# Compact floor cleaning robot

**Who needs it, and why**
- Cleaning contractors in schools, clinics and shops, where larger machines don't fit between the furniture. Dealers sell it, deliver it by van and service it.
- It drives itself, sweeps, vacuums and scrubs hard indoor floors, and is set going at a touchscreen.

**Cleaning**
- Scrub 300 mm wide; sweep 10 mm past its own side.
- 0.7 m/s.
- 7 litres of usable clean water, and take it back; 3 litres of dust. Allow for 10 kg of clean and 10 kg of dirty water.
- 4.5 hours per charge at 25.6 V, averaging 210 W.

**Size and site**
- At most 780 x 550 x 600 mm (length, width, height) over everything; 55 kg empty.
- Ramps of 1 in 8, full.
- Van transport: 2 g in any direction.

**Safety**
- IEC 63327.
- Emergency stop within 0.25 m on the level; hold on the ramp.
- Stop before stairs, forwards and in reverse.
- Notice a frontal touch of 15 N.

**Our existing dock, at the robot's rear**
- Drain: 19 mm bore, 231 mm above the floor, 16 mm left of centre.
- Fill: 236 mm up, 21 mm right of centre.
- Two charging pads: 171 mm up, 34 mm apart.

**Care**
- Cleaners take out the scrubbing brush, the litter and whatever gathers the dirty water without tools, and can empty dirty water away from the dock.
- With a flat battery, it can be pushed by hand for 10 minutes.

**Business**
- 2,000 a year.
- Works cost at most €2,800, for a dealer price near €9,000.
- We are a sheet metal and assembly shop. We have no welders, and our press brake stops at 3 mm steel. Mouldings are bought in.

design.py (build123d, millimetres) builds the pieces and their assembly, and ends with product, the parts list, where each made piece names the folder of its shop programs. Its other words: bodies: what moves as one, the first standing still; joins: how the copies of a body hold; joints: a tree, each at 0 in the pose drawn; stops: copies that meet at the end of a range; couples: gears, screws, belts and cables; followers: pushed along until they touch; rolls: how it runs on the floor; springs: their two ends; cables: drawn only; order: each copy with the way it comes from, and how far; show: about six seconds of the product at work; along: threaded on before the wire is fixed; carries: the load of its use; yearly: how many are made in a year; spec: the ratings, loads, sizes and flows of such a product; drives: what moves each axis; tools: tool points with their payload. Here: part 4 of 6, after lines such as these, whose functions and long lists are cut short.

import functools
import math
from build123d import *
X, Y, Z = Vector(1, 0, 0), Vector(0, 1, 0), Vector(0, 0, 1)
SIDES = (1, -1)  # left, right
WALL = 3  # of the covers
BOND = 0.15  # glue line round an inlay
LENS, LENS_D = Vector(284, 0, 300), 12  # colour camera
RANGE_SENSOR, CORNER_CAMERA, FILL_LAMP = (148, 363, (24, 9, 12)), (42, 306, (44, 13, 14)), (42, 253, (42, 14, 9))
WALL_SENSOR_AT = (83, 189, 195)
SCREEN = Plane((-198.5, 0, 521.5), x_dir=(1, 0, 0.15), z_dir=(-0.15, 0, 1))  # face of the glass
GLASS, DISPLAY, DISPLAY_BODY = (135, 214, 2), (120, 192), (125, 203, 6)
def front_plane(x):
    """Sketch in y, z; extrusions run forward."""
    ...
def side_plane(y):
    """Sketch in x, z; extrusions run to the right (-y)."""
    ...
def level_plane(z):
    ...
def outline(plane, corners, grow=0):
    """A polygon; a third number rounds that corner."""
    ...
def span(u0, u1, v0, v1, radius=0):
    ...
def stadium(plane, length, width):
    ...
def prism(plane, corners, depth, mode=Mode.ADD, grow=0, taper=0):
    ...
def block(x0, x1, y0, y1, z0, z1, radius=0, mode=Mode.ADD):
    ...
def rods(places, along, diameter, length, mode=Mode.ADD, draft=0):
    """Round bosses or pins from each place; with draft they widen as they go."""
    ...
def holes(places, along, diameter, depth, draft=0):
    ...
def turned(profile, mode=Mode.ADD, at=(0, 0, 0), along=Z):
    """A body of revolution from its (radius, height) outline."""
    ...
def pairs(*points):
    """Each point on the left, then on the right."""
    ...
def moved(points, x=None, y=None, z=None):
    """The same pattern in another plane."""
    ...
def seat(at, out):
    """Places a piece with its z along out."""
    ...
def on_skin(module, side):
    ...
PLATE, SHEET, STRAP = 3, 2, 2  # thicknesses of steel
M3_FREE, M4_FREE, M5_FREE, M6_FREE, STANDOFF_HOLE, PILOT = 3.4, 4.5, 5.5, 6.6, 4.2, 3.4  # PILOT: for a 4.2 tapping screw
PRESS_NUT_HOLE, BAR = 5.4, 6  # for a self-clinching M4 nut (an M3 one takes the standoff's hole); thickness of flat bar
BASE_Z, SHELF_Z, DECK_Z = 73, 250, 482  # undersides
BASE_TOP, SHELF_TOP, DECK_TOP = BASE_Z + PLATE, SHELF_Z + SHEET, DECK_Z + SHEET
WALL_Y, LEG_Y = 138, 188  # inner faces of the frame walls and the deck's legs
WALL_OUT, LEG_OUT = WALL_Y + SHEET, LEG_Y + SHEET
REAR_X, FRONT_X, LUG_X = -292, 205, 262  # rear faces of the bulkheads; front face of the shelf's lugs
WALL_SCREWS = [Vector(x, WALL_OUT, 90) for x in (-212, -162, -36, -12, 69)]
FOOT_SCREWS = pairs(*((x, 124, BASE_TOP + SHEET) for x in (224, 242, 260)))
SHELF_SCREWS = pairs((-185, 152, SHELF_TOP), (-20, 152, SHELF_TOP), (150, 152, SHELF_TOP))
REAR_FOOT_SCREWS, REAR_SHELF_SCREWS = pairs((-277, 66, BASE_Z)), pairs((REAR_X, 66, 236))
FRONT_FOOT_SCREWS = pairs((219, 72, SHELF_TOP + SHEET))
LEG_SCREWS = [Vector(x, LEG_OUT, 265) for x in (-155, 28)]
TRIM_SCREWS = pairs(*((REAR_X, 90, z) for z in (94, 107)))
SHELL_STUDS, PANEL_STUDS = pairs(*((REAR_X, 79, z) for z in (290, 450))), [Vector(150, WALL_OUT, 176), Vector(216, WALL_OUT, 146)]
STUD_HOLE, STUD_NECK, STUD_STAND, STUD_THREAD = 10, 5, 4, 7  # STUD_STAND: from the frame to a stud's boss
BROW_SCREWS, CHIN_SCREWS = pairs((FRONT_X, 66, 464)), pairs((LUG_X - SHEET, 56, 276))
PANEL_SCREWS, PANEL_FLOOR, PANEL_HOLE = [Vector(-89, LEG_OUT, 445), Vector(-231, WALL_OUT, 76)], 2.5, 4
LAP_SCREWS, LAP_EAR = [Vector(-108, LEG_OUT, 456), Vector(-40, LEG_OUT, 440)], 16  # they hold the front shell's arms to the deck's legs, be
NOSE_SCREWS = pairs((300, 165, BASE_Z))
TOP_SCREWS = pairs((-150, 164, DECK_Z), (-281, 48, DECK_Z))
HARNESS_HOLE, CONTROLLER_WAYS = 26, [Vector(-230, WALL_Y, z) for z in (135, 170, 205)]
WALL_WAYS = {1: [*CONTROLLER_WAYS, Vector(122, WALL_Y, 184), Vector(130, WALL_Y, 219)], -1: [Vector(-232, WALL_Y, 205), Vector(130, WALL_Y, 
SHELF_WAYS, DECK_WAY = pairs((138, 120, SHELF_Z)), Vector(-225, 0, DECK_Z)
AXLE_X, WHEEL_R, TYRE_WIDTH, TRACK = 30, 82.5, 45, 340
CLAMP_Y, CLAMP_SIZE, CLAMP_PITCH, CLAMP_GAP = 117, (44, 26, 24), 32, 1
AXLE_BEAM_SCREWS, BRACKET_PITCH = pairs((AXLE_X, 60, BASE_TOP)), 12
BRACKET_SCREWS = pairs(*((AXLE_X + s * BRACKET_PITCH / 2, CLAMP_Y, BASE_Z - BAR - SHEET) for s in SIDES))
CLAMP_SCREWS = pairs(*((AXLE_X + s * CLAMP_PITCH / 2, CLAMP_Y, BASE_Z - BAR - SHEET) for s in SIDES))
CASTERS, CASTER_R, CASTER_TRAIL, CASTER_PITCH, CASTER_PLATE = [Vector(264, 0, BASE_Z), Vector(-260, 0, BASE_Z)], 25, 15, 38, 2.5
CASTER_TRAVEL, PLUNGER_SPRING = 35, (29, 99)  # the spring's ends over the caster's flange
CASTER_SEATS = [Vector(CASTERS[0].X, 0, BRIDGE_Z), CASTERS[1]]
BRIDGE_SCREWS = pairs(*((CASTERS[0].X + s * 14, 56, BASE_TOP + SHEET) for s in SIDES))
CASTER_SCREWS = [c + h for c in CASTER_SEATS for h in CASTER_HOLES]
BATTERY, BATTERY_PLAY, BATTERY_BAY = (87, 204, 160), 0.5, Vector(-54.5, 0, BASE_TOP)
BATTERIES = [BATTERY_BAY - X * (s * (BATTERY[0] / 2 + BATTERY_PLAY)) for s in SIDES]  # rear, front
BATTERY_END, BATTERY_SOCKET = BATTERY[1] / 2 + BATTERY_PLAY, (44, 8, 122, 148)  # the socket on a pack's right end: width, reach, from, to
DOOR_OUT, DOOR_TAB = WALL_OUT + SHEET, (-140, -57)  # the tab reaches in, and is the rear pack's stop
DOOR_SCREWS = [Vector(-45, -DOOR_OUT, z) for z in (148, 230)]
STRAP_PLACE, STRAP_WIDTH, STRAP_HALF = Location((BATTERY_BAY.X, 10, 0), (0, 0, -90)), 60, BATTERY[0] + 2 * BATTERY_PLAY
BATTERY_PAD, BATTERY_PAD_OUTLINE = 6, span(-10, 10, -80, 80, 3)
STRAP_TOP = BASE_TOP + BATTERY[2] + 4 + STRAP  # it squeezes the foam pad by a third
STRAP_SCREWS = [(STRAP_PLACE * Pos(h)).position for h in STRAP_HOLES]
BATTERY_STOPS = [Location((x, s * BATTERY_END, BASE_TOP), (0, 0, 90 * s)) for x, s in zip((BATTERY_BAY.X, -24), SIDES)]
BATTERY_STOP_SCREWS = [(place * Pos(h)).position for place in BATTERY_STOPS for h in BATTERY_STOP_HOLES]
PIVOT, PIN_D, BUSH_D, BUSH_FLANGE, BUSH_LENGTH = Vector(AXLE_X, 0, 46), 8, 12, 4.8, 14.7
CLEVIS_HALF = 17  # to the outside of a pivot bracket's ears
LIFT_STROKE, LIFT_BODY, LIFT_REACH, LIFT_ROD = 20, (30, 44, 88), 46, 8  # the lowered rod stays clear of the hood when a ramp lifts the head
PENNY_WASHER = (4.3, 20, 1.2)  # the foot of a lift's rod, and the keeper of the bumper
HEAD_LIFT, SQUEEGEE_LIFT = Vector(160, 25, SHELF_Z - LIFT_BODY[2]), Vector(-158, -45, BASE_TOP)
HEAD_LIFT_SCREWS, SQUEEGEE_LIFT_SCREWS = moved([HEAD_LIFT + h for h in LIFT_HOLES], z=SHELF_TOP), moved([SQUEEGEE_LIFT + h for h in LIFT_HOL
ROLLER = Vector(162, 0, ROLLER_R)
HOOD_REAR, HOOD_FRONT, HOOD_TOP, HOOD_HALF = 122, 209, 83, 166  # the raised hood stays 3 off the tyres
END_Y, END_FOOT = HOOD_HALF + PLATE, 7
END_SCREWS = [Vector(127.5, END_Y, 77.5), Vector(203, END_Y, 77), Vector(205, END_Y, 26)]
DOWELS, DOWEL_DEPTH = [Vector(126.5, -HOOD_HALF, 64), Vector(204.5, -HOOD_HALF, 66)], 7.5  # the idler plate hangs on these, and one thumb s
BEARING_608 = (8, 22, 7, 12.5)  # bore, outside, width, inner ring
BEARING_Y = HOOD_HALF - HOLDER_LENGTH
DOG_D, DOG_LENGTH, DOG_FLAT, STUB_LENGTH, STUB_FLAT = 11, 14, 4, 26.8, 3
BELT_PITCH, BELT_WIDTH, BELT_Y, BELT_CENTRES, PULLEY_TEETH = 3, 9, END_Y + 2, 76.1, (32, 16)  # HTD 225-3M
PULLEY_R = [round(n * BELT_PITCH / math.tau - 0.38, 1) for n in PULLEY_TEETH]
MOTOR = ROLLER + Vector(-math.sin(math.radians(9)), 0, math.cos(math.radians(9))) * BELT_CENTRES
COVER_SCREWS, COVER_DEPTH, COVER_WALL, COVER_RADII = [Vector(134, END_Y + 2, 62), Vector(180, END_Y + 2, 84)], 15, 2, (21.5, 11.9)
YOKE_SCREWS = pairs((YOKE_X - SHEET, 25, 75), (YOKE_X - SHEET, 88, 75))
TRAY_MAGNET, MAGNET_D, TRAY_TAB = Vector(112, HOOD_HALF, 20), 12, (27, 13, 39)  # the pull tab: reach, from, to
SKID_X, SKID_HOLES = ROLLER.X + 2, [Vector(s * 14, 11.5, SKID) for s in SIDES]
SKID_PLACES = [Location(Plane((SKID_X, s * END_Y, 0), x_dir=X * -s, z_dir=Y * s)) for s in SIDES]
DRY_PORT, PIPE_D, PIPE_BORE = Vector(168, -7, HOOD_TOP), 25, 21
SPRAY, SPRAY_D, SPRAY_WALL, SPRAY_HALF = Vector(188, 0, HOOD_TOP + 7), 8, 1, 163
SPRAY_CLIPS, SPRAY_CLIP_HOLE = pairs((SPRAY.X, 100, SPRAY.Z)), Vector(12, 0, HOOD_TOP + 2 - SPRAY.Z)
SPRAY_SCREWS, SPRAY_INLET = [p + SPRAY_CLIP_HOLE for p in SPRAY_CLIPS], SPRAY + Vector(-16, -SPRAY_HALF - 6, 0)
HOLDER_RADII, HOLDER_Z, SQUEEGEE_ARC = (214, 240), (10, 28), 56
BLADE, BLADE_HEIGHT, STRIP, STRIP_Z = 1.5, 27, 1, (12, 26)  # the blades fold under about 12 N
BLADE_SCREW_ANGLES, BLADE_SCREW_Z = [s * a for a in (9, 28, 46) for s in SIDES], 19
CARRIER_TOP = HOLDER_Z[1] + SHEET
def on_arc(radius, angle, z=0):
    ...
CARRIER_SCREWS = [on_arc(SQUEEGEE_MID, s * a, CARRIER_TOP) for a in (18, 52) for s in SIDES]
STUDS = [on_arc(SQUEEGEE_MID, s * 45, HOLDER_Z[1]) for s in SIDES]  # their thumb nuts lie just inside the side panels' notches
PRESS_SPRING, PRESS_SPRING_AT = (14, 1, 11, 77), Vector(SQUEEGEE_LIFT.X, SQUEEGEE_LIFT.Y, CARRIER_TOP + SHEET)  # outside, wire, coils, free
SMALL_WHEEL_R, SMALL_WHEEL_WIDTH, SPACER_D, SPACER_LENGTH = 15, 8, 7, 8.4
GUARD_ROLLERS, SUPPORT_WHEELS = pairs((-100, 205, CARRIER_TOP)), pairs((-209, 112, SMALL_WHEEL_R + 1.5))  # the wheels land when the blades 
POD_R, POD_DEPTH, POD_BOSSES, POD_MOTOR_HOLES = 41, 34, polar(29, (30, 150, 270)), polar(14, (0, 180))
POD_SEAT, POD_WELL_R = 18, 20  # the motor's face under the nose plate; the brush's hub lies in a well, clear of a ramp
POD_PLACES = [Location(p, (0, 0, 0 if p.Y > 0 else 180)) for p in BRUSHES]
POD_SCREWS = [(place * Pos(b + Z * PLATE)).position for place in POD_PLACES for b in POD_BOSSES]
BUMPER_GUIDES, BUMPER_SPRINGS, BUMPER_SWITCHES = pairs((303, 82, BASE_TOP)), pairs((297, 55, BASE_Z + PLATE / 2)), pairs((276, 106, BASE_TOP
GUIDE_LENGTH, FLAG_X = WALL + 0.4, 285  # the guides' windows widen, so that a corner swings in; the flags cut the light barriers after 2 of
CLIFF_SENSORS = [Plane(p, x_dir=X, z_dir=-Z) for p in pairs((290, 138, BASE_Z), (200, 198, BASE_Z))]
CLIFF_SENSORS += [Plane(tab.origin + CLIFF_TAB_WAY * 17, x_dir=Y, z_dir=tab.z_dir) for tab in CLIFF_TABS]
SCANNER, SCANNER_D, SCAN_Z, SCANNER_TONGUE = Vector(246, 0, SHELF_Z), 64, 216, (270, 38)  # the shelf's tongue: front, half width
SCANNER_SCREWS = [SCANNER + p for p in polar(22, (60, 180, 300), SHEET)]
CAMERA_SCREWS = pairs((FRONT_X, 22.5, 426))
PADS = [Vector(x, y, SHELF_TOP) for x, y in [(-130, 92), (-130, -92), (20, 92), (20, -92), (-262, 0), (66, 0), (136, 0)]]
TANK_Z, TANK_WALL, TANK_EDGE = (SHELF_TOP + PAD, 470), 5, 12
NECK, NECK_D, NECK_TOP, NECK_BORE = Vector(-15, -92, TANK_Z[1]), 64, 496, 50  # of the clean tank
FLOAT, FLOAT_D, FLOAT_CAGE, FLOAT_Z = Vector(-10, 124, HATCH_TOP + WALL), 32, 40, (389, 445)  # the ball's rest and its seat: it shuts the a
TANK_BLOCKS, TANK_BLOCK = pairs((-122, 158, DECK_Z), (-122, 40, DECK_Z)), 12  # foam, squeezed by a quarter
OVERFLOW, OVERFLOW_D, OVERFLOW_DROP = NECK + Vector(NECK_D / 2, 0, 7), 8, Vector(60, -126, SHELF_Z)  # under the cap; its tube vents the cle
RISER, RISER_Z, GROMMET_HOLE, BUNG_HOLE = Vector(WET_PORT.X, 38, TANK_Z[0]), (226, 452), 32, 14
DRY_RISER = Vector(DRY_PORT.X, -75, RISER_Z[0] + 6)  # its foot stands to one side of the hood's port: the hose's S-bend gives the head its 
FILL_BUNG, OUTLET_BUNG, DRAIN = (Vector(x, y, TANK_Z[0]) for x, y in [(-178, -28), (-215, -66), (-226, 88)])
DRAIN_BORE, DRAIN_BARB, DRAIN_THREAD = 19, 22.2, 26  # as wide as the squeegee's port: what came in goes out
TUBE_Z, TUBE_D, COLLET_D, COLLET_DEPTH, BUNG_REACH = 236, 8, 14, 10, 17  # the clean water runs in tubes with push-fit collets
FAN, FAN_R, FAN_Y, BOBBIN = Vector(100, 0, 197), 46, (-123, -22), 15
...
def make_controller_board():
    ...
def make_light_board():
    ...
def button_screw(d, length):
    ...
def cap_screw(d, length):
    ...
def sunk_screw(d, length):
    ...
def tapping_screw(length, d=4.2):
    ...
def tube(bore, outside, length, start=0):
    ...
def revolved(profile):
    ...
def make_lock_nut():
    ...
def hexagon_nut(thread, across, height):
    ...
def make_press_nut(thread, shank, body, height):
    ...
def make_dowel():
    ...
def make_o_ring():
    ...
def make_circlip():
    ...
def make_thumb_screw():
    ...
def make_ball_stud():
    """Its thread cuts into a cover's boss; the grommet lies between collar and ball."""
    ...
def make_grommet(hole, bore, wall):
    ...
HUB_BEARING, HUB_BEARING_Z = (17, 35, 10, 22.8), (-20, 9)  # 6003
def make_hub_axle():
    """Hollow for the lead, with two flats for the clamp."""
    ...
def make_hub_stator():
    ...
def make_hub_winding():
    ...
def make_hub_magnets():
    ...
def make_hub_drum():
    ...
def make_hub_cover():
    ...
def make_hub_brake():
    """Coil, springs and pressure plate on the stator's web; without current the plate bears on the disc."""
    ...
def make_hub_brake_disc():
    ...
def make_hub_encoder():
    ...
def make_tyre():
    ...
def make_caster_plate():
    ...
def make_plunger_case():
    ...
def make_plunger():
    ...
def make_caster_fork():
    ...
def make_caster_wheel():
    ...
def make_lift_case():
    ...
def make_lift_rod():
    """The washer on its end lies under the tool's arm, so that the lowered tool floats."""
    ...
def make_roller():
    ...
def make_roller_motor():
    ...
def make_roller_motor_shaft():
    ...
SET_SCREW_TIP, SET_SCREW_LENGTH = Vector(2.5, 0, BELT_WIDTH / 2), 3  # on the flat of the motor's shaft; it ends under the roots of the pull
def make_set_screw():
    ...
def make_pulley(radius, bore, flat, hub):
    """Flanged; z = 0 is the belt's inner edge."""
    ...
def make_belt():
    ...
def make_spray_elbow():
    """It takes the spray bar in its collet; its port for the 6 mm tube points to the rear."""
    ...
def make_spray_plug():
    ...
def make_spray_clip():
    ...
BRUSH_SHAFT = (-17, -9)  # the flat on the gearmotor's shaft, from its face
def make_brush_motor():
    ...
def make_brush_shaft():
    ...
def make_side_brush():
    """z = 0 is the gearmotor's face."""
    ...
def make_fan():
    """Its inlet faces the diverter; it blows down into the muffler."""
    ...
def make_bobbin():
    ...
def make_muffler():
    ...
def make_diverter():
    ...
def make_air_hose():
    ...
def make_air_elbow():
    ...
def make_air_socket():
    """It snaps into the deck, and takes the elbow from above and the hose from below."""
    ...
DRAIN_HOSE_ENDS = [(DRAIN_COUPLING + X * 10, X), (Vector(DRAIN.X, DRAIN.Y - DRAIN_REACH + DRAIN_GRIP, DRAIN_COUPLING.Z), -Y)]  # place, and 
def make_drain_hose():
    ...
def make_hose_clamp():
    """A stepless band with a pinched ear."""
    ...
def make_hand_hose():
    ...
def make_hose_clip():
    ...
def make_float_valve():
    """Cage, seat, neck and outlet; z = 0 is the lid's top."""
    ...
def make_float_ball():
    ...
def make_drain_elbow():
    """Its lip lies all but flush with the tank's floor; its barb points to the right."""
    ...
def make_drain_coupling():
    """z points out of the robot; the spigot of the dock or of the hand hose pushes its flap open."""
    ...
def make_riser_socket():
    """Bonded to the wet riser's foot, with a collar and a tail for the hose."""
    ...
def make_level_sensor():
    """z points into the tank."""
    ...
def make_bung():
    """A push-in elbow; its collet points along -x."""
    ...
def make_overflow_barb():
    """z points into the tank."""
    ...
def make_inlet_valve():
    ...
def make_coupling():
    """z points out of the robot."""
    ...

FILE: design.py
def make_pump():
    with BuildPart() as pump:
        rods([PUMP - Z * 36], Z, 30, 46)
        block(PUMP.X - 18, PUMP.X + 18, PUMP.Y - 17, PUMP.Y + 17, PUMP.Z + 10, PUMP.Z + 34, 6)
        block(PUMP.X - 9, PUMP.X + 9, -WALL_Y, PUMP.Y - 10, PUMP.Z - 28, PUMP.Z + 28)
        rods([PUMP + Vector(0, 6, 34)], Z, 6, 10)
        rods([PUMP + Vector(18, 0, 22)], X, 6, 8)
        holes(moved(PUMP_SCREWS, y=-WALL_Y), Y, 4, 8)
    return pump.part


def make_valve():
    with BuildPart() as valve:
        block(VALVE.X - 11, VALVE.X + 11, -WALL_Y, VALVE.Y + 12, VALVE.Z - 16, VALVE.Z + 16, 3)
        rods([VALVE + Z * 16], Z, 6, 8)
        rods([VALVE_OUTLET], Z, 6, 8)
        holes(moved(VALVE_SCREWS, y=-WALL_Y), Y, 4, 8)
    return valve.part


def make_dust_bag():
    low, high = BAG_Z, DUST_BOX[4] - 12
    with BuildPart() as bag:
        prism(level_plane(low), dust_rim(8), high - low)
        prism(level_plane(low + 3), dust_rim(9), high - low - 4, Mode.SUBTRACT)
        holes(moved([DRY_RISER], z=low), Z, PIPE_D - 1.5, 3)
    return bag.part


def make_filter():
    return revolved([(PIPE_D / 2 - 0.8, 0), (30, 0), (30, 22), (0, 22), (0, 18), (PIPE_D / 2 - 0.8, 18)])


def make_battery():
    (length, width, height), (across, reach, low, high) = BATTERY, BATTERY_SOCKET
    with BuildPart() as battery:
        block(-length / 2, length / 2, -width / 2, width / 2, 0, height, 8)
        fillet(battery.edges().group_by(Axis.Z)[-1], 5)  # leads it in under the strap's pad
        block(-across / 2, across / 2, -width / 2 - reach, -width / 2, low, high, 2)  # power and data socket
        prism(side_plane(14 - width / 2), span(-32, 32, 70, 100, 6), 14, Mode.SUBTRACT)  # recess with a bar, to pull it by
        rods([(-32, 4 - width / 2, 90)], X, 7, 64)
    return battery.part


def flanged_box(x0, x1, z0, z1, side, depth, screws, stand=0, on=WALL_OUT):
    """A cased unit on the outside of a frame wall, or of the battery door."""
    y = side * (on + stand)
    with BuildPart() as case:
        prism(side_plane(max(y, y + side * depth)), span(x0, x1, z0, z1, 4), depth)
        prism(side_plane(max(y, y + side * 2)), span(x0 - 13, x1 + 13, z0 + 1, z1 - 1, 3), 2)
        if stand:
            rods(moved(screws, y=y), Y * -side, 9, stand)
            for k in range(int((x1 - x0) // 10) - 1):  # cooling fins
                block(x0 + 9 + 10 * k, x0 + 13 + 10 * k, y + side * (depth - 7), y + side * depth, z0, z1, mode=Mode.SUBTRACT)
        holes(screws, Y * -side, M4_FREE, 2 + stand)
    return case.part


def make_wheel_driver():
    return flanged_box(*DRIVER, 1, 28, DRIVER_SCREWS)


def make_computer():
    return flanged_box(*COMPUTER, -1, 34, COMPUTER_SCREWS, 4, DOOR_OUT)


def make_speaker():
    with BuildPart() as speaker:
        add(flanged_box(SPEAKER.X - 25, SPEAKER.X + 25, SPEAKER.Z - 25, SPEAKER.Z + 25, -1, 22, SPEAKER_SCREWS))
        add(Solid.make_cone(21, 7, 7, Plane(SPEAKER - Y * 22, z_dir=Y)), mode=Mode.SUBTRACT)
    return speaker.part


def make_wall_unit(length, height, depth):
    """Contactor, fuse holder, charge guard, breakers, busbar or brake reserve; z points away from its sheet."""
    with BuildPart() as unit:
        block(-length / 2, length / 2, -height / 2, height / 2, 0, depth, 3)
        holes([(s * UNIT_PITCH / 2, 0, 0) for s in SIDES], Z, 4, 8)
    return unit.part


def make_contact_block():
    with BuildPart() as contacts:
        prism(front_plane(REAR_X - 22), span(-34, 34, CONTACTS.Z - 17, CONTACTS.Z + 17, 5), 22)
        for x, y, z in CONTACT_PADS:  # each pad lies under a drip hood, in a pocket that drains
            block(x - 6, x, y - 11, y + 11, z - 17, z + 13, mode=Mode.SUBTRACT)
        holes(moved(CONTACT_SCREWS, x=REAR_X), -X, 4, 9)
        holes(moved(CONTACT_PADS, x=REAR_X), -X, 5, 16)
    return contacts.part


def make_contact_pad():
    with BuildPart() as pad:
        block(-8, 8, -10, 10, 0, 2, 2)
        rods([(0, 0, 0)], -Z, 5, 24)  # terminal
    return pad.part


def make_panel_switch(head, height, thread=16):
    """z points out of the robot."""
    r = thread / 2
    return revolved([(0, -34), (r - 0.5, -34), (r - 0.5, -10), (r, -10), (r, 0), (r + 1.5, 0), (r + 1.5, height - 9), (head / 2, height - 8), (head / 2, height, 3), (0, height)])


def make_module(length, width, depth):
    """A sealed sensor or lamp; it looks along z."""
    with BuildPart() as module:
        extrude(stadium(level_plane(-depth), length, width), depth)
    return module.part


def make_light_barrier():
    with BuildPart() as barrier:
        block(-6, 10, -10, 10, 0, 2.5)
        for s in SIDES:
            block(4, 10, s * 5.5, s * 10, 2.5, 11)
        holes([(0, 0, 0)], Z, M3_FREE, 2.5)
    return barrier.part


def make_scanner():
    r = SCANNER_D / 2
    with BuildPart() as scanner:
        turned([(0, 0), (r, 0), (r, -22), (r - 4, -24), (r - 6, SCAN_Z - SHELF_Z - 10, 3), (0, SCAN_Z - SHELF_Z - 10)], at=SCANNER)
        holes(moved(SCANNER_SCREWS, z=SHELF_Z), -Z, 4, 9)
    return scanner.part


def make_depth_camera():
    z = CAMERA_SCREWS[0].Z
    with BuildPart() as camera:
        extrude(stadium(Plane((FRONT_X + SHEET, 0, z), x_dir=Y, z_dir=X), 90, 25), 21)
        holes([(FRONT_X + SHEET + 21, y, z) for y in (-32, -12, 18, 32)], -X, 9, 1)
        holes(moved(CAMERA_SCREWS, x=FRONT_X + SHEET), X, 3, 6)
    return camera.part


def make_screen_glass():
    length, width, thick = GLASS
    with BuildPart() as glass:
        block(-length / 2, length / 2, -width / 2, width / 2, -thick, 0, 3)
        block(-DISPLAY_BODY[0] / 2 + 1.5, DISPLAY_BODY[0] / 2 - 1.5, -DISPLAY_BODY[1] / 2, DISPLAY_BODY[1] / 2, -thick - DISPLAY_BODY[2], -thick)
        block(-DISPLAY[0] / 2, DISPLAY[0] / 2, -DISPLAY[1] / 2, DISPLAY[1] / 2, -1, 0, mode=Mode.SUBTRACT)
    return glass.part


def make_display():
    with BuildPart() as display:
        block(-DISPLAY[0] / 2, DISPLAY[0] / 2, -DISPLAY[1] / 2, DISPLAY[1] / 2, -1, 0)
    return display.part


HINGE_STOP = (21, 145)  # radius of the stop pin, and its angle below the front when the lid is shut


def dipped(radius, angle):
    return Vector(radius * math.cos(math.radians(angle)), 0, -radius * math.sin(math.radians(angle)))


def hinge_arc(r0, r1, half, start, end, mode=Mode.ADD):
    down = dipped(1, start)
    revolve(outline(Plane((0, 0, 0), x_dir=down, z_dir=down.cross(Y)), span(r0, r1, -half, half)), Axis((0, 0, 0), -Y), start - end, mode=mode)


def make_hinge_foot():
    """The slots in its cheeks end where the lid is fully open."""
    foot, (radius, shut) = DECK_TOP - HINGES[0].Z, HINGE_STOP
    with BuildPart() as leaf:
        block(-40, -2, -7, 7, foot, foot + 3)
        for s in SIDES:
            block(12, 26, s * 4.05, s * 18, foot, foot + 3)
            prism(side_plane(max(s * 7, s * 4.05)), [(-29, foot), (26, foot), (26, -14, 5), (4, 4.5, 4), (-4, 4.5, 4), (-29, -5, 5)], 2.95)
        rods([(0, -7, 0)], Y, 5, 14)
        hinge_arc(radius - 3.2, radius + 3.2, 8, shut + 12, shut - LID_RANGE, Mode.SUBTRACT)
        holes([dipped(radius, shut - LID_RANGE) - Y * 8], Y, 6.04, 16)
        holes(HINGE_FOOT_HOLES, -Z, M4_FREE, 3)
    return leaf.part


def make_hinge_arm():
    """A gooseneck, which carries the lid clear of the top panel."""
    (r0, r1), pad, spoke = NECK_RADII, HINGE_PAD_Z - HINGES[0].Z, 82
    with BuildPart() as arm:
        rods([(0, -4, 0)], Y, 9, 8)
        prism(Plane((0, 4, 0), x_dir=dipped(1, spoke), z_dir=-Y), span(0, r1 - 0.5, -3, 3), 8)
        prism(side_plane(4), [(p.X, p.Z) for p in (Vector(), dipped(27, spoke), dipped(29, 120), dipped(27, 158))], 8)
        rods([dipped(*HINGE_STOP) - Y * 7], Y, 6, 14)
        hinge_arc(r0, r1, 4, spoke, 9)
        block(r0 - 1, 100, -7, 7, pad - 6, pad)
        holes([(0, -4, 0)], Y, 5.04, 8)
        holes(HINGE_PAD_HOLES, Z, M4_FREE, 6)
    return arm.part


def make_wire_saddle():
    """Cables pass along its x."""
    with BuildPart() as saddle:
        block(-7, 7, -7.5, 7.5, 0, 1.5, 2)
        prism(front_plane(-2), span(-7.5, 7.5, 0, 15.5), 4)
        prism(front_plane(-2), span(-6, 6, 1.5, 14, 1), 4, Mode.SUBTRACT)
    return saddle.part


# ================================================================ places
def lying(at, side):
    """Places a round piece with its z along y, outward on that side."""
    return seat(at, Y * side)


def head_place(centre, y, side=1):
    return lying((centre.X, side * y, centre.Z), side)


WHEELS = [Vector(AXLE_X, s * TRACK / 2, WHEEL_R) for s in SIDES]
WHEEL_PLACES = [lying(w, s) for w, s in zip(WHEELS, SIDES)]
CASTER_AXLES = [Vector(c.X - CASTER_TRAIL, 0, CASTER_R) for c in CASTERS]
BRUSH_PLACES = [place * Pos(0, 0, -POD_SEAT) for place in POD_PLACES]
BUSH_PLACES = [seat((PIVOT.X, s * (CLAMP_Y + k * (CLEVIS_HALF - SHEET - 0.2)), PIVOT.Z), Y * (-s * k)) for k in (-1, 1) for s in SIDES]  # head's, then squeegee's
SMALL_WHEEL_PLACES = [Pos(p) for p in GUARD_ROLLERS] + [lying(p, s) for p, s in zip(SUPPORT_WHEELS, SIDES)]
SUNK_SCREWS = [(p, s) for s in SIDES for p in face_screws(ROLLER, s)]
ROD_ENDS = [p - Z * LIFT_REACH for p in (HEAD_LIFT, SQUEEGEE_LIFT)]
END_SEALS = [Location(Plane(X * AXLE_X + outward(a + math.copysign(90, a)) * BLADE / 2, x_dir=outward(a), z_dir=outward(a).cross(Z))) for a in (SQUEEGEE_ARC, -SQUEEGEE_ARC)]
STUD_SEATS = {"Rear bulkhead": [(p, X) for p in SHELL_STUDS], **{f"{hand} wall": [(Vector(p.X, s * p.Y, p.Z), Y * -s) for p in PANEL_STUDS] for hand, s in zip(("Left", "Right"), SIDES)}}
HARNESS_SEATS = {**{f"{hand} wall": [(Vector(p.X, s * p.Y, p.Z), Y * s) for p in WALL_WAYS[s]] for hand, s in zip(("Left", "Right"), SIDES)}, "Shelf": [(p, Z) for p in SHELF_WAYS]}
TUBE_SEATS = {"Shelf": [(OVERFLOW_DROP, Z)]}
# The screws at turning parts, and the short ones on the shaking head, are bought with a patch of thread lock.
YOKE_SCREW, END_SCREW, FACE_SCREW, MOTOR_SCREW, STUB_SCREW, SET_SCREW, BRUSH_SCREW, CLAMP_SCREW, ROD_SCREW, SKID_SCREW, SPRAY_SCREW = (
    f"{n} screw, thread lock" for n in ("Yoke", "End", "Face", "Motor", "Stub", "Set", "Brush", "Clamp", "Rod", "Skid", "Spray bar"))
M4_SCREWS = {  # name: the places of its heads, and the way that they face
    "Wall screw": [(Vector(p.X, s * p.Y, p.Z), Y * s) for s in SIDES for p in WALL_SCREWS],
    "Foot screw": [(p, Z) for p in FOOT_SCREWS] + [(p, -Z) for p in REAR_FOOT_SCREWS],
    "Caster screw": [(p, -Z) for p in CASTER_SCREWS],
    "Bridge screw": [(p, Z) for p in BRIDGE_SCREWS],
    "Strap screw": [(p, Z) for p in STRAP_SCREWS],
    "Battery stop screw": [(p, Z) for p in BATTERY_STOP_SCREWS],
    "Shelf screw": [(p, Z) for p in SHELF_SCREWS] + [(p, -X) for p in REAR_SHELF_SCREWS],
    "Bulkhead screw": [(p, Z) for p in FRONT_FOOT_SCREWS],
    "Leg screw": [(Vector(p.X, s * p.Y, p.Z), Y * s) for s in SIDES for p in LEG_SCREWS],
    "Lift screw": [(p, -Z) for p in SQUEEGEE_LIFT_SCREWS] + [(p, Z) for p in HEAD_LIFT_SCREWS],
    "Unit screw": [(p, -Y) for p in FAN_SCREWS + PUMP_SCREWS + VALVE_SCREWS] + [(p, Y) for p in RELAY_SCREWS],
    "Fuse screw": [(p, Y) for p in FUSE_SCREWS],
    "Controller cover screw": [(p, Y) for p in CONTROLLER_COVER_SCREWS],
    ROD_SCREW: [(p - Z * PENNY_WASHER[2], -Z) for p in ROD_ENDS],
    "Contact screw": [(p, X) for p in CONTACT_SCREWS],
    "Diverter screw": [(p, Z) for p in DIVERTER_SCREWS],
    "Scanner screw": [(p, Z) for p in SCANNER_SCREWS],
    "Case screw": [(p, Y) for p in DRIVER_SCREWS] + [(p, -Y) for p in SPEAKER_SCREWS],
    "Computer screw": [(p, -Y) for p in COMPUTER_SCREWS],
    YOKE_SCREW: [(p, -X) for p in YOKE_SCREWS],
    END_SCREW: [(p, Y) for p in END_SCREWS],
    "Beam screw": [(p, Z) for p in BEAM_SCREWS],
    "Hinge screw": [(p, Z) for p in HINGE_SCREWS],
    "Door screw": [(p, -Y) for p in DOOR_SCREWS],
    "Drip tray screw": [(p - Z * DRIP_WALL, -Z) for p in DRIP_POSTS],
    "Inlet valve screw": [(p, Z) for p in INLET_VALVE_SCREWS],
    "Reserve screw": [(p, -Z) for p in RESERVE_SCREWS],
    "Hose clip screw": [(p, Z) for p in HOSE_CLIP_SCREWS],
    SPRAY_SCREW: [(p, Z) for p in SPRAY_SCREWS],
}
M4_LENGTHS = {name: {YOKE_SCREW: 12, END_SCREW: 10, "Computer screw": 12, "Leg screw": 6, "Drip tray screw": 6}.get(name, 8) for name in M4_SCREWS}


def behind(heads, grip):
    """The places of the press nuts that lie so far under those screw heads, and the way that they face."""
    return [(p - out * grip, -out) for p, out in heads]


def wall_nuts(s, units):
    return behind([(p, Z) for p in SHELF_SCREWS if p.Y * s > 0], 2 * SHEET) + [(Vector(p.X, s * WALL_Y, p.Z), Y * -s) for p in units]


PRESS_NUTS = {  # the sheet that they sit in
    "Base plate": behind(M4_SCREWS["Wall screw"] + M4_SCREWS["Strap screw"] + M4_SCREWS["Battery stop screw"], SHEET + PLATE) + behind(M4_SCREWS["Caster screw"][4:], CASTER_PLATE + PLATE),
    "Nose plate": [(p, -Z) for p in moved(FOOT_SCREWS + BUMPER_GUIDES + BRIDGE_SCREWS, z=BASE_Z)],
    "Caster bridge": behind(M4_SCREWS["Caster screw"][:4], CASTER_PLATE + STRAP),
    "Left wall": wall_nuts(1, DRIVER_SCREWS + CONTROLLER_COVER_SCREWS),
    "Right wall": wall_nuts(-1, COMPUTER_SCREWS[:2] + DOOR_SCREWS + SPEAKER_SCREWS),
    "Battery door": [(p, Y) for p in moved(COMPUTER_SCREWS[2:], y=-WALL_OUT)],
    "Rear bulkhead": behind(M4_SCREWS["Foot screw"][6:], PLATE + SHEET),
    "Shelf": behind(M4_SCREWS["Shelf screw"][6:] + M4_SCREWS["Bulkhead screw"] + M4_SCREWS["Leg screw"] + M4_SCREWS["Drip tray screw"], 2 * SHEET),
    "Deck": [(p, -Z) for p in moved(HINGE_SCREWS + HOSE_CLIP_SCREWS, z=DECK_Z)],
}
PANEL_NUTS = {
    "Deck": [(p, Y * -s) for s in SIDES for p in moved(PANEL_SCREWS[:1] + LAP_SCREWS, y=s * LEG_Y)],
    **{f"{hand} wall": [(p, Y * -s) for p in moved(PANEL_SCREWS[1:], y=s * WALL_Y)] for hand, s in zip(("Left", "Right"), SIDES)},
    "Rear bulkhead": [(p, X) for p in moved(TRIM_SCREWS, x=REAR_X + SHEET)],
}
SADDLES = {  # the sheet that they are stuck to: place, the way that they face, the way of the cables
    "Base plate": [((-244, -35, 76), Z, Y), ((-90, -90, 73), -Z, X), ((-20, -90, 73), -Z, X)],
    "Deck": [((-270, -98, 482), -Z, X), ((-235, 141, 482), -Z, X)],
    "Front bulkhead": [((207, -80, 268), X, Y)],
    "Left wall": [((-215, 138, 237), -Y, X), ((-190, 138, 224), -Y, X), ((-135, 138, 176), -Y, X), ((-90, 138, 160), -Y, X), ((-50, 138, 135), -Y, X), ((-50, 138, 230), -Y, X), ((-35, 138, 178), -Y, X), ((55, 138, 195), -Y, X), ((63, 138, 220), -Y, Z), ((75, 138, 166), -Y, X), ((200, 138, 165), -Y, X)],
    "Rear bulkhead": [((-290, -50, 147), X, Y), ((-290, 60, 141), X, Y)],
    "Right wall": [((89, -138, 86), Y, Z)],
    "Shelf": [((-261, 40, 250), -Z, Y), ((-257, -115, 250), -Z, Y), ((53, 105, 250), -Z, Y), ((67, -100, 250), -Z, Y), ((71, 90, 250), -Z, Y), ((90, -175, 250), -Z, X), ((198, -120, 252), Z, Y), ((201, -100, 250), -Z, Y)],
}


def m4(name):
    return [seat(p, out) * button_screw(4, M4_LENGTHS[name]) for p, out in M4_SCREWS[name]]


def at_each(places, piece):
    return [(p if isinstance(p, Location) else Pos(p)) * piece for p in places]


def facing(places, out, piece):
    return [seat(p, out) * piece for p in places]


def seated(table, piece):
    return [seat(p, out) * piece for seats in table.values() for p, out in seats]


if __name__ == "__main__":
    bore, _, width, _ = BEARING_608
    hub_bore, hub_outside, hub_width, hub_ring = HUB_BEARING
    range_sensor, side_panel, light_strip = make_module(*RANGE_SENSOR[2]), make_right_side_panel(), make_right_light_strip()
    front_rail, rear_rail = make_right_front_rail(), make_right_rear_rail()
    stub_ends = [head_place(ROLLER, BEARING_Y, s) for s in SIDES]
    assembly = Compound(children=[
        Location() * make_base_plate(),  # Base plate-1
        Location() * make_nose_plate(),  # Nose plate-1
        Location() * make_left_wall(),  # Left wall-1
        Location() * make_right_wall(),  # Right wall-1
        Location() * make_battery_door(),  # Battery door-1
        Location() * make_shelf(),  # Shelf-1
        Location() * make_rear_bulkhead(),  # Rear bulkhead-1
        Location() * make_front_bulkhead(),  # Front bulkhead-1
        Location() * make_deck(),  # Deck-1
        Location() * make_handle(),  # Handle-1
        Location() * make_handle_beam(),  # Handle beam-1
        *seated(PRESS_NUTS, make_press_nut(4, PRESS_NUT_HOLE, 7.9, 2)),  # Press nut
        *seated(PANEL_NUTS, make_press_nut(3, STANDOFF_HOLE, 6.3, 1.5)),  # Panel press nut
        *seated(STUD_SEATS, make_grommet(STUD_HOLE, STUD_NECK, SHEET)),  # Stud grommet
        *[seat(p - inward * STUD_STAND, inward) * stud for stud in [make_ball_stud()] for seats in STUD_SEATS.values() for p, inward in seats],  # Ball stud
        Location() * make_rear_shell(),  # Rear shell-1
        Location() * make_front_shell(),  # Front shell-1
        Location() * mirror(side_panel, Plane.XZ),  # Left side panel-1
        Location() * side_panel,  # Right side panel-1
        Location() * mirror(front_rail, Plane.XZ),  # Left front rail-1
        Location() * front_rail,  # Right front rail-1
        Location() * mirror(rear_rail, Plane.XZ),  # Left rear rail-1
        Location() * rear_rail,  # Right rear rail-1
        Location() * make_nose_cover(),  # Nose cover-1
        Location() * make_top_panel(),  # Top panel-1
        Location() * make_lid(),  # Lid-1
        Location() * mirror(light_strip, Plane.XZ),  # Left light strip-1
        Location() * light_strip,  # Right light strip-1
        Location() * make_scanner_window(),  # Scanner window-1
        Location() * make_camera_window(),  # Camera window-1
        Location() * make_rear_trim(),  # Rear trim-1
        Location(SCREEN) * make_screen_glass(),  # Touchscreen-1
        Location(SCREEN) * make_display(),  # Display-1
        *at_each(HINGES, make_hinge_foot()),  # Hinge foot
        *at_each(HINGES, make_hinge_arm()),  # Hinge arm
        *at_each(WHEEL_PLACES, make_hub_axle()),  # Hub axle
        *at_each(WHEEL_PLACES, make_hub_stator()),  # Hub stator
        *at_each(WHEEL_PLACES, make_hub_winding()),  # Hub winding
        *at_each(WHEEL_PLACES, make_hub_encoder()),  # Hub encoder
        *at_each(WHEEL_PLACES, make_hub_brake()),  # Hub brake
        *at_each(WHEEL_PLACES, make_hub_brake_disc()),  # Hub brake disc
        *at_each(WHEEL_PLACES, make_hub_magnets()),  # Hub magnets
        *at_each(WHEEL_PLACES, make_hub_drum()),  # Hub drum
        *at_each(WHEEL_PLACES, make_hub_cover()),  # Hub cover
        *at_each(WHEEL_PLACES, tube(hub_bore - 0.4, 24.4, 2.3, -TYRE_WIDTH / 2)),  # Hub seal
        *at_each(WHEEL_PLACES, make_tyre()),  # Tyre
        *[place * Pos(0, 0, z) * tube(hub_bore, hub_ring, hub_width) for place in WHEEL_PLACES for z in HUB_BEARING_Z],  # Hub bearing inner ring
        *[place * Pos(0, 0, z) * tube(hub_ring, hub_outside, hub_width) for place in WHEEL_PLACES for z in HUB_BEARING_Z],  # Hub bearing outer ring
        *at_each(pairs((AXLE_X, CLAMP_Y, BASE_TOP + CLAMP_GAP)), make_axle_clamp()),  # Axle clamp
        Location() * make_axle_beam(),  # Axle beam-1
        *at_each(pairs((AXLE_X, CLAMP_Y, BASE_Z - BAR)), make_pivot_bracket()),  # Pivot bracket
        *facing(CLAMP_SCREWS, -Z, cap_screw(6, 25)),  # Clamp screw, thread lock
        *at_each(AXLE_BEAM_SCREWS, sunk_screw(3, 8)),  # Axle beam screw
        *facing(BRACKET_SCREWS, -Z, button_screw(3, 6)),  # Bracket screw
        Location() * make_caster_bridge(),  # Caster bridge-1
        Pos(CASTER_SEATS[0]) * make_plunger_case(),  # Front caster case-1
        Pos(CASTER_SEATS[0]) * make_plunger(),  # Front caster plunger-1
        Pos(CASTER_SEATS[0] + Z * PLUNGER_SPRING[0]) * tube(11.8, 15, PLUNGER_SPRING[1] - PLUNGER_SPRING[0]),  # Front caster spring-1
        Pos(CASTERS[0]) * make_caster_fork(),  # Front caster fork-1
        seat(CASTER_AXLES[0], Y) * make_caster_wheel(),  # Front caster wheel-1
        Pos(CASTERS[1]) * make_caster_plate(),  # Rear caster plate-1
        Pos(CASTERS[1]) * make_caster_fork(),  # Rear caster fork-1
        seat(CASTER_AXLES[1], Y) * make_caster_wheel(),  # Rear caster wheel-1
        *at_each([head_place(PIVOT, CLAMP_Y - CLEVIS_HALF, s) for s in SIDES], make_pivot_pin()),  # Pivot pin
        *at_each([head_place(PIVOT, CLAMP_Y - CLEVIS_HALF + PIN_GRIP + 0.05, s) * Rot(0, 0, -90 * s) for s in SIDES], make_circlip()),  # Circlip
        *at_each(BUSH_PLACES, make_pivot_bush()),  # Pivot bush
        *at_each([HEAD_LIFT, SQUEEGEE_LIFT], make_lift_case()),  # Lift actuator
        *at_each([HEAD_LIFT, SQUEEGEE_LIFT], make_lift_rod()),  # Lift rod
        *facing(ROD_ENDS, -Z, tube(*PENNY_WASHER)),  # Lift washer
        Pos(PRESS_SPRING_AT) * make_squeegee_spring(),  # Squeegee spring-1
        Location() * make_roller_hood(),  # Roller hood-1
        Location() * make_head_yoke(),  # Head yoke-1
        Location() * make_drive_plate(),  # Drive plate-1
        Location() * make_idler_plate(),  # Idler plate-1
        Location() * make_belt_cover(),  # Belt cover-1
        Location() * make_litter_tray(),  # Litter tray-1
        Location() * make_tray_lip(),  # Tray lip-1
        Location() * make_tray_rail(),  # Tray rail-1
        *[seat(TRAY_MAGNET, Y * -s) * tube(0, MAGNET_D, 3) for s in SIDES],  # Tray magnet
        *at_each(SKID_PLACES, make_head_skid()),  # Head skid
        *[place * Pos(h) * button_screw(3, 8) for place in SKID_PLACES for h in SKID_HOLES],  # Skid screw, thread lock
        *facing(moved(DOWELS, y=DOWEL_DEPTH - HOOD_HALF), -Y, make_dowel()),  # Dowel
        *at_each(stub_ends, make_bearing_holder()),  # Bearing holder
        *at_each(stub_ends, make_roller_bearing(0)),  # Roller bearing inner ring
        *at_each(stub_ends, make_roller_bearing(1)),  # Roller bearing outer ring
        *at_each(stub_ends, make_roller_stub()),  # Roller stub
        lying(ROLLER, 1) * make_roller(),  # Roller brush-1
        head_place(ROLLER, BELT_Y) * make_pulley(PULLEY_R[0], bore + 0.04, STUB_FLAT, BELT_Y - 1 - BEARING_Y - width),  # Roller pulley-1
        head_place(ROLLER, BEARING_Y + width, -1) * make_idler_cap(),  # Idler cap-1
        *at_each([head_place(ROLLER, BELT_Y + BELT_WIDTH + 1, s) for s in SIDES], tube(3.2, 9, 0.8)),  # Stub washer
        *at_each([head_place(ROLLER, BELT_Y + BELT_WIDTH + 1.8, s) for s in SIDES], button_screw(3, 8)),  # Stub screw, thread lock
        head_place(MOTOR, HOOD_HALF) * make_roller_motor(),  # Roller motor-1
        head_place(MOTOR, HOOD_HALF) * make_roller_motor_shaft(),  # Roller motor shaft-1
        head_place(MOTOR, BELT_Y) * make_pulley(PULLEY_R[1], 6.02, 2.5, 0),  # Motor pulley-1
        head_place(MOTOR, BELT_Y) * seat(SET_SCREW_TIP + X * SET_SCREW_LENGTH, X) * make_set_screw(),  # Set screw, thread lock-1
        Location() * make_belt(),  # Belt-1
        *[lying(p, s) * sunk_screw(3, 8) for p, s in SUNK_SCREWS],  # Face screw, thread lock
        *facing(face_screws(MOTOR, 1), Y, button_screw(3, 8)),  # Motor screw, thread lock
        *facing(COVER_SCREWS, Y, button_screw(3, 5)),  # Cover screw
        head_place(END_SCREWS[2], END_Y, -1) * make_thumb_screw(),  # Thumb screw-1
        Pos(SPRAY) * make_spray_bar(),  # Spray bar-1

        Pos(SPRAY) * make_spray_elbow(),  # Spray elbow-1
        seat(SPRAY + Y * SPRAY_HALF, Y) * make_spray_plug(),  # Spray plug-1
        *at_each(SPRAY_CLIPS, make_spray_clip()),  # Spray clip
        Pos(DRY_PORT) * make_hose_stub(),  # Hose stub-1
        Location() * make_squeegee_arm(),  # Squeegee arm-1
        Location() * make_squeegee_carrier(),  # Squeegee carrier-1
        Location() * make_squeegee_holder(),  # Squeegee holder-1
        Location() * make_front_blade(),  # Front blade-1
        Location() * make_rear_blade(),  # Rear blade-1
        Location() * make_front_strip(),  # Front strip-1
        Location() * make_rear_strip(),  # Rear strip-1
        *at_each(END_SEALS, make_end_seal()),  # End seal
        *[seat(on_arc(REAR_STRIP_R + STRIP, a, BLADE_SCREW_Z), outward(a)) * button_screw(4, 40) for a in BLADE_SCREW_ANGLES],  # Blade screw
        *[seat(on_arc(FRONT_STRIP_R - 0.04, a, BLADE_SCREW_Z), -outward(a)) * nut for nut in [make_lock_nut()] for a in BLADE_SCREW_ANGLES],  # Blade nut
        *at_each(CARRIER_SCREWS, tapping_screw(13)),  # Carrier screw
        *at_each(STUDS, tube(0, 5, 12)),  # Stud
        *at_each(moved(STUDS, z=CARRIER_TOP + SHEET), revolved([(2.5, 0), (5, 0), (5, 6.5), (10, 6.5), (10, 11.5), (2.5, 11.5)])),  # Thumb nut
        *at_each(SMALL_WHEEL_PLACES, make_wheel_spacer()),  # Wheel spacer
        *at_each([place * Pos(0, 0, (SPACER_LENGTH - SMALL_WHEEL_WIDTH) / 2) for place in SMALL_WHEEL_PLACES], make_small_wheel()),  # Small wheel
        *[place * Pos(0, 0, SPACER_LENGTH) * tube(4.3, 9, 0.8) for place in SMALL_WHEEL_PLACES],  # Wheel washer
        *[place * Pos(0, 0, SPACER_LENGTH + 0.8) * button_screw(4, 20) for place in SMALL_WHEEL_PLACES],  # Wheel screw
        *[place * seat((0, 0, -SHEET), -Z) * nut for nut in [make_lock_nut()] for place in SMALL_WHEEL_PLACES],  # Wheel nut
        *at_each(POD_PLACES, make_brush_pod()),  # Brush pod
        *at_each(POD_SCREWS, tapping_screw(13)),  # Pod screw
        *at_each(BRUSH_PLACES, make_brush_motor()),  # Brush motor
        *at_each(BRUSH_PLACES, make_brush_shaft()),  # Brush motor shaft
        *at_each(BRUSH_PLACES, make_side_brush()),  # Side brush
        *[place * seat(p - Z * WALL, -Z) * button_screw(3, 8) for place in BRUSH_PLACES for p in POD_MOTOR_HOLES],  # Brush motor screw
        *[place * seat((0, 0, BRUSH_SHAFT[0] - 2), -Z) * button_screw(3, 8) for place in BRUSH_PLACES],  # Brush screw, thread lock
        Location() * make_bumper(),  # Bumper-1
        Location() * make_bumper_pad(),  # Bumper pad-1
        *facing(BUMPER_SPRINGS, X, make_bumper_spring()),  # Bumper spring
        *at_each(BUMPER_GUIDES, make_guide_spacer()),  # Guide spacer
        *at_each(moved(BUMPER_GUIDES, z=BASE_TOP + GUIDE_LENGTH), tube(*PENNY_WASHER)),  # Guide washer
        *at_each(moved(BUMPER_GUIDES, z=BASE_TOP + GUIDE_LENGTH + PENNY_WASHER[2]), button_screw(4, 10)),  # Guide screw
        *at_each(BUMPER_SWITCHES, make_light_barrier()),  # Bumper switch
        *at_each(moved(BUMPER_SWITCHES, z=BASE_TOP + 2.5), button_screw(3, 6)),  # Switch screw
        *[Location(plane) * range_sensor for plane in CLIFF_SENSORS],  # Cliff sensor
        *[Location(on_skin(RANGE_SENSOR, s)) * range_sensor for s in SIDES],  # Rear sensor
        *[lying(p, s) * range_sensor for p, s in zip(pairs(WALL_SENSOR_AT), SIDES)],  # Wall sensor
        *at_each([Location(on_skin(CORNER_CAMERA, s)) for s in SIDES], make_module(*CORNER_CAMERA[2])),  # Corner camera
        *at_each([Location(on_skin(FILL_LAMP, s)) for s in SIDES], make_module(*FILL_LAMP[2])),  # Fill lamp
        *facing(LEVEL_SENSORS, -X, make_level_sensor()),  # Level sensor
        seat(LENS, X) * tube(0, LENS_D - 2 * BOND, 18, -17),  # Colour camera-1
        Location() * make_scanner(),  # Laser scanner-1
        Location() * make_depth_camera(),  # Depth camera-1
        *facing(CAMERA_SCREWS, -X, button_screw(3, 6)),  # Camera screw
        *at_each(BATTERIES, make_battery()),  # Battery
        STRAP_PLACE * make_battery_strap(),  # Battery strap-1
        STRAP_PLACE * Pos(0, 0, STRAP_TOP - STRAP - BATTERY_PAD) * make_battery_pad(),  # Battery pad-1
        *at_each(BATTERY_STOPS, make_battery_stop()),  # Battery stop
        Location() * make_wheel_driver(),  # Wheel driver-1
        Location() * make_computer(),  # Computer-1
        Location() * make_speaker(),  # Loudspeaker-1
        lying(CONTACTOR, -1) * make_wall_unit(44, 36, 32),  # Contactor-1
        lying(FUSE, -1) * Rot(0, 0, 90) * make_wall_unit(48, 24, 22),  # Main fuse-1
        lying(CHARGE_GUARD, -1) * Rot(0, 0, 90) * make_wall_unit(48, 24, 22),  # Charge guard-1
        Pos(BRAKE_RESERVE) * make_wall_unit(64, 24, 44),  # Brake reserve-1
        Pos(RELEASE_SWITCH) * make_panel_switch(24, 20),  # Brake release switch-1
        lying(BREAKERS, -1) * make_wall_unit(48, 24, 22),  # Branch breakers-1
        lying(BUSBAR, -1) * make_wall_unit(48, 14, 22),  # Return busbar-1
        lying(CONTROLLER, 1) * make_controller_board(),  # Controller board-1
        Location() * make_controller_cover(),  # Controller cover-1
        *at_each(LIGHT_BOARDS, make_light_board()),  # Light board
        *[*facing(CONTROLLER_POSTS, Y, tube(3, STANDOFF_HOLE, STANDOFF)), *at_each(LIGHT_POSTS, tube(3, STANDOFF_HOLE, STANDOFF))],  # Standoff
        *[*facing(moved(CONTROLLER_POSTS, y=CONTROLLER.Y + BOARD), Y, button_screw(3, 6)), *at_each(moved(LIGHT_POSTS, z=DECK_Z + STANDOFF + BOARD), button_screw(3, 6))],  # Board screw
        *seated(HARNESS_SEATS, make_grommet(HARNESS_HOLE, 21, SHEET)),  # Harness grommet
        *seated(TUBE_SEATS, make_grommet(TUBE_HOLE, TUBE_D + 0.5, SHEET)),  # Tube grommet
        *[Location(Plane(p, x_dir=along, z_dir=out)) * saddle for saddle in [make_wire_saddle()] for places in SADDLES.values() for p, out, along in places],  # Wire saddle
        Location() * make_contact_block(),  # Contact block-1
        *facing(CONTACT_PADS, -X, make_contact_pad()),  # Charging contact
        seat(STOP_BUTTON, -X) * make_panel_switch(*STOP_HEAD, 22),  # Stop button-1
        seat(STOP_BUTTON + X * SHEET, X) * hexagon_nut(22, 27, 4),  # Stop button nut-1
        seat(MAIN_SWITCH, -X) * make_panel_switch(24, 20),  # Main switch-1
        seat(FILL_COUPLING, -X) * make_coupling(),  # Fill coupling-1
        seat(DRAIN_COUPLING, -X) * make_drain_coupling(),  # Drain coupling-1
        seat(DRAIN_COUPLING + X * SHEET, X) * hexagon_nut(DRAIN_THREAD, 30, 4),  # Drain nut-1
        *[seat(p, way) * nut for nut in [hexagon_nut(16, 19, 4)] for p, way in ((MAIN_SWITCH + X * SHEET, X), (FILL_COUPLING + X * SHEET, X), (RELEASE_SWITCH - Z * SHEET, -Z))],  # Panel nut
        Location() * make_pump(),  # Pump-1
        Location() * make_valve(),  # Water valve-1
        Location() * make_inlet_valve(),  # Inlet valve-1
        Location() * make_drip_tray(),  # Drip tray-1
        Location() * make_fan(),  # Suction fan-1
        *facing(moved(FAN_SCREWS, y=-WALL_Y), Y, make_bobbin()),  # Fan mount
        Pos(EXHAUST) * make_muffler(),  # Muffler-1
        lying(FAN + Y * (FAN_Y[1] + 1), 1) * tube(29.2, 36, 26),  # Fan sleeve-1
        Location() * make_diverter(),  # Air diverter-1
        Pos(SPIGOT_SEAL) * make_o_ring(),  # Spigot O-ring-1
        Location() * make_air_hose(),  # Air hose-1
        Location() * make_air_elbow(),  # Air elbow-1
        Pos(AIR_SOCKET) * make_air_socket(),  # Air socket-1
        *at_each(PADS, make_pad()),  # Pad
        Location() * make_clean_tank(),  # Clean tank-1
        Location() * make_waste_tank(),  # Waste tank-1
        Pos(NECK.X, NECK.Y, NECK_TOP) * make_tank_cap(),  # Tank cap-1
        Location() * make_hatch_lid(),  # Hatch lid-1
        Location() * make_hatch_gasket(),  # Hatch gasket-1
        Pos(FLOAT) * make_float_valve(),  # Float valve-1
        Pos(FLOAT.X, FLOAT.Y, FLOAT_Z[0] + FLOAT_D / 2) * make_float_ball(),  # Float ball-1
        Pos(DRAIN) * make_drain_elbow(),  # Drain elbow-1
        Location() * make_drain_hose(),  # Drain hose-1
        *[Location(Plane(p + way * 4, x_dir=Z.cross(way) * s, z_dir=way)) * make_hose_clamp() for s, (p, way) in zip(SIDES, DRAIN_HOSE_ENDS)],  # Hose clamp
        seat(HAND_HOSE, X) * make_hand_hose(),  # Hand drain hose-1
        *at_each(HOSE_CLIPS, make_hose_clip()),  # Hose clip
        *facing(TANK_BLOCKS, -Y, make_tank_block()),  # Tank block
        *at_each([FILL_BUNG, Location(OUTLET_BUNG, (0, 0, 90))], make_bung()),  # Tank elbow
        seat(OVERFLOW, -X) * make_overflow_barb(),  # Overflow barb-1
        Pos(RISER) * make_grommet(GROMMET_HOLE + 0.4, PIPE_D - 0.8, TANK_WALL),  # Tank grommet-1
        *at_each([*moved([RISER], z=RISER_Z[0]), DRY_RISER], make_riser()),  # Riser
        Pos(RISER.X, RISER.Y, 0) * make_riser_socket(),  # Riser socket-1
        Location() * make_dust_box(),  # Dust box-1
        Location() * make_dust_gasket(),  # Dust gasket-1
        Location() * make_dust_lid(),  # Dust lid-1
        Location() * make_dust_bag(),  # Dust bag-1
        Pos(DIVERTER.X, DIVERTER.Y, DUST_BOX[3] + DUST_WALL) * make_filter(),  # Motor filter-1
        *m4("Wall screw"),  # Wall screw
        *m4("Foot screw"),  # Foot screw
        *m4("Caster screw"),  # Caster screw
        *m4("Bridge screw"),  # Bridge screw
        *m4("Strap screw"),  # Strap screw
        *m4("Battery stop screw"),  # Battery stop screw
        *m4("Shelf screw"),  # Shelf screw
        *m4("Bulkhead screw"),  # Bulkhead screw
        *m4("Leg screw"),  # Leg screw
        *m4("Lift screw"),  # Lift screw
        *m4("Unit screw"),  # Unit screw
        *m4("Fuse screw"),  # Fuse screw
        *m4("Controller cover screw"),  # Controller cover screw
        *m4(ROD_SCREW),  # Rod screw, thread lock
        *m4("Contact screw"),  # Contact screw
        *m4("Diverter screw"),  # Diverter screw
        *m4("Scanner screw"),  # Scanner screw
        *m4("Case screw"),  # Case screw
        *m4("Computer screw"),  # Computer screw
        *m4(YOKE_SCREW),  # Yoke screw, thread lock
        *m4(END_SCREW),  # End screw, thread lock
        *m4("Beam screw"),  # Beam screw
        *m4("Hinge screw"),  # Hinge screw
        *m4("Door screw"),  # Door screw
        *m4("Drip tray screw"),  # Drip tray screw
        *m4("Inlet valve screw"),  # Inlet valve screw
        *m4("Reserve screw"),  # Reserve screw
        *m4("Hose clip screw"),  # Hose clip screw
        *m4(SPRAY_SCREW),  # Spray bar screw, thread lock
        *facing(HANDLE_SCREWS, -Z, button_screw(5, 16)),  # Handle screw
        *facing(moved(TRIM_SCREWS, x=REAR_X - PANEL_FLOOR), -X, button_screw(3, 6)),  # Trim screw
        *facing(BROW_SCREWS + CHIN_SCREWS, -X, tapping_screw(13)),  # Front shell screw
        *facing(NOSE_SCREWS, -Z, tapping_screw(13)),  # Nose screw
        *facing(TOP_SCREWS, -Z, tapping_screw(13)),  # Top screw
        *facing(LID_SCREWS, -Z, tapping_screw(16)),  # Lid screw
        *[lying((p.X, s * (p.Y + PANEL_FLOOR), p.Z), s) * button_screw(3, 6) for s in SIDES for p in PANEL_SCREWS],  # Panel screw
        *[lying((p.X, s * (p.Y + PANEL_FLOOR), p.Z), s) * button_screw(3, 6) for s in SIDES for p in LAP_SCREWS],  # Rail screw
    ])


# ================================================================ product
def every(name, *numbers):
    """Copies 1 to n, or first to last."""
    first, last = numbers if len(numbers) > 1 else (1, numbers[0])
    return [f"{name}-{k}" for k in range(first, last + 1)]


def one(*names, k=1):
    return [f"{name}-{k}" for name in names]


def made(name, material, finish, **more):
    return {name: {"folder": name.lower().replace(" ", "_"), "material": material, "finish": finish, **more}}


def bought(name, what, finish=None, grams=None, material=None, threads=None, **more):
    words = {"finish": finish, "grams": grams, "material": material, "threads": threads}
    return {name: {"bought": what, **{k: v for k, v in words.items() if v}, **more}}


def tapped(places, along, d, depth, male=False):
    return [{"male": male, "d": d, "pitch": {3: 0.5, 4: 0.7, 5: 0.8}.get(d, 1), "from": list(Vector(p)), "to": list(Vector(p) + along * depth)} for p in places]


SILVER, DARK, BLACK, ZINC, STAINLESS = "#b9bab8 paint", "#45474a plastic", "#1c1c1e plastic", "zinc steel", "stainless steel"
STEEL, INOX = "steel DC01", "stainless steel 304"
HUB_MOTOR = "6.5 inch brushless servo hub motor 24 V 150 W, 5.5 N m, with Hall sensors, 4096-count encoder and spring-applied 6 N m holding brake"
LIFT = "linear actuator 24 V 200 N, 25 mm stroke, 10 mm/s, self-locking lead screw with limit switches and potentiometer"
CASTER, HINGE = "swivel caster 50 mm, polyurethane wheel, ball races, 60 kg", "concealed gooseneck torque hinge 1.5 N m, steel, with a stop at 90 degrees"
SPRUNG_CASTER = "spring-loaded swivel caster 50 mm, polyurethane wheel, 35 mm travel, 30 to 90 N"
CONTACT_UNIT = "two-pole charging contact block 30 V 25 A with nickel-plated copper pads"
ROLLER_MOTOR = "brushless motor 42 mm 24 V 100 W, 0.32 N m at 3000 rpm, with Hall sensors and built-in driver"
BRUSH_MOTOR = "DC gear motor 37 mm 24 V 10 W, 40:1, 0.4 N m at 150 rpm, with encoder and suppression capacitors"
TOUCHSCREEN = "touchscreen 8.9 inch 1920 x 1200 with bonded cover glass, 12 V 4 W"
PANEL_THREAD = tapped([(0, 0, 0)], -Z, 16, 10, True)
SEALED_608 = "ball bearing 608-2RS, 8 x 22 x 7"
RANGE = "sealed time-of-flight range sensor 5 V 0.1 W"
FLOAT_VALVE, PENNY = "ball float shut-off with cage, neck and 25 mm solvent socket", "mudguard washer M4 x 20"
UNIT_THREADS = tapped([(s * UNIT_PITCH / 2, 0, 0) for s in SIDES], Z, 4, 8)

pieces = {}
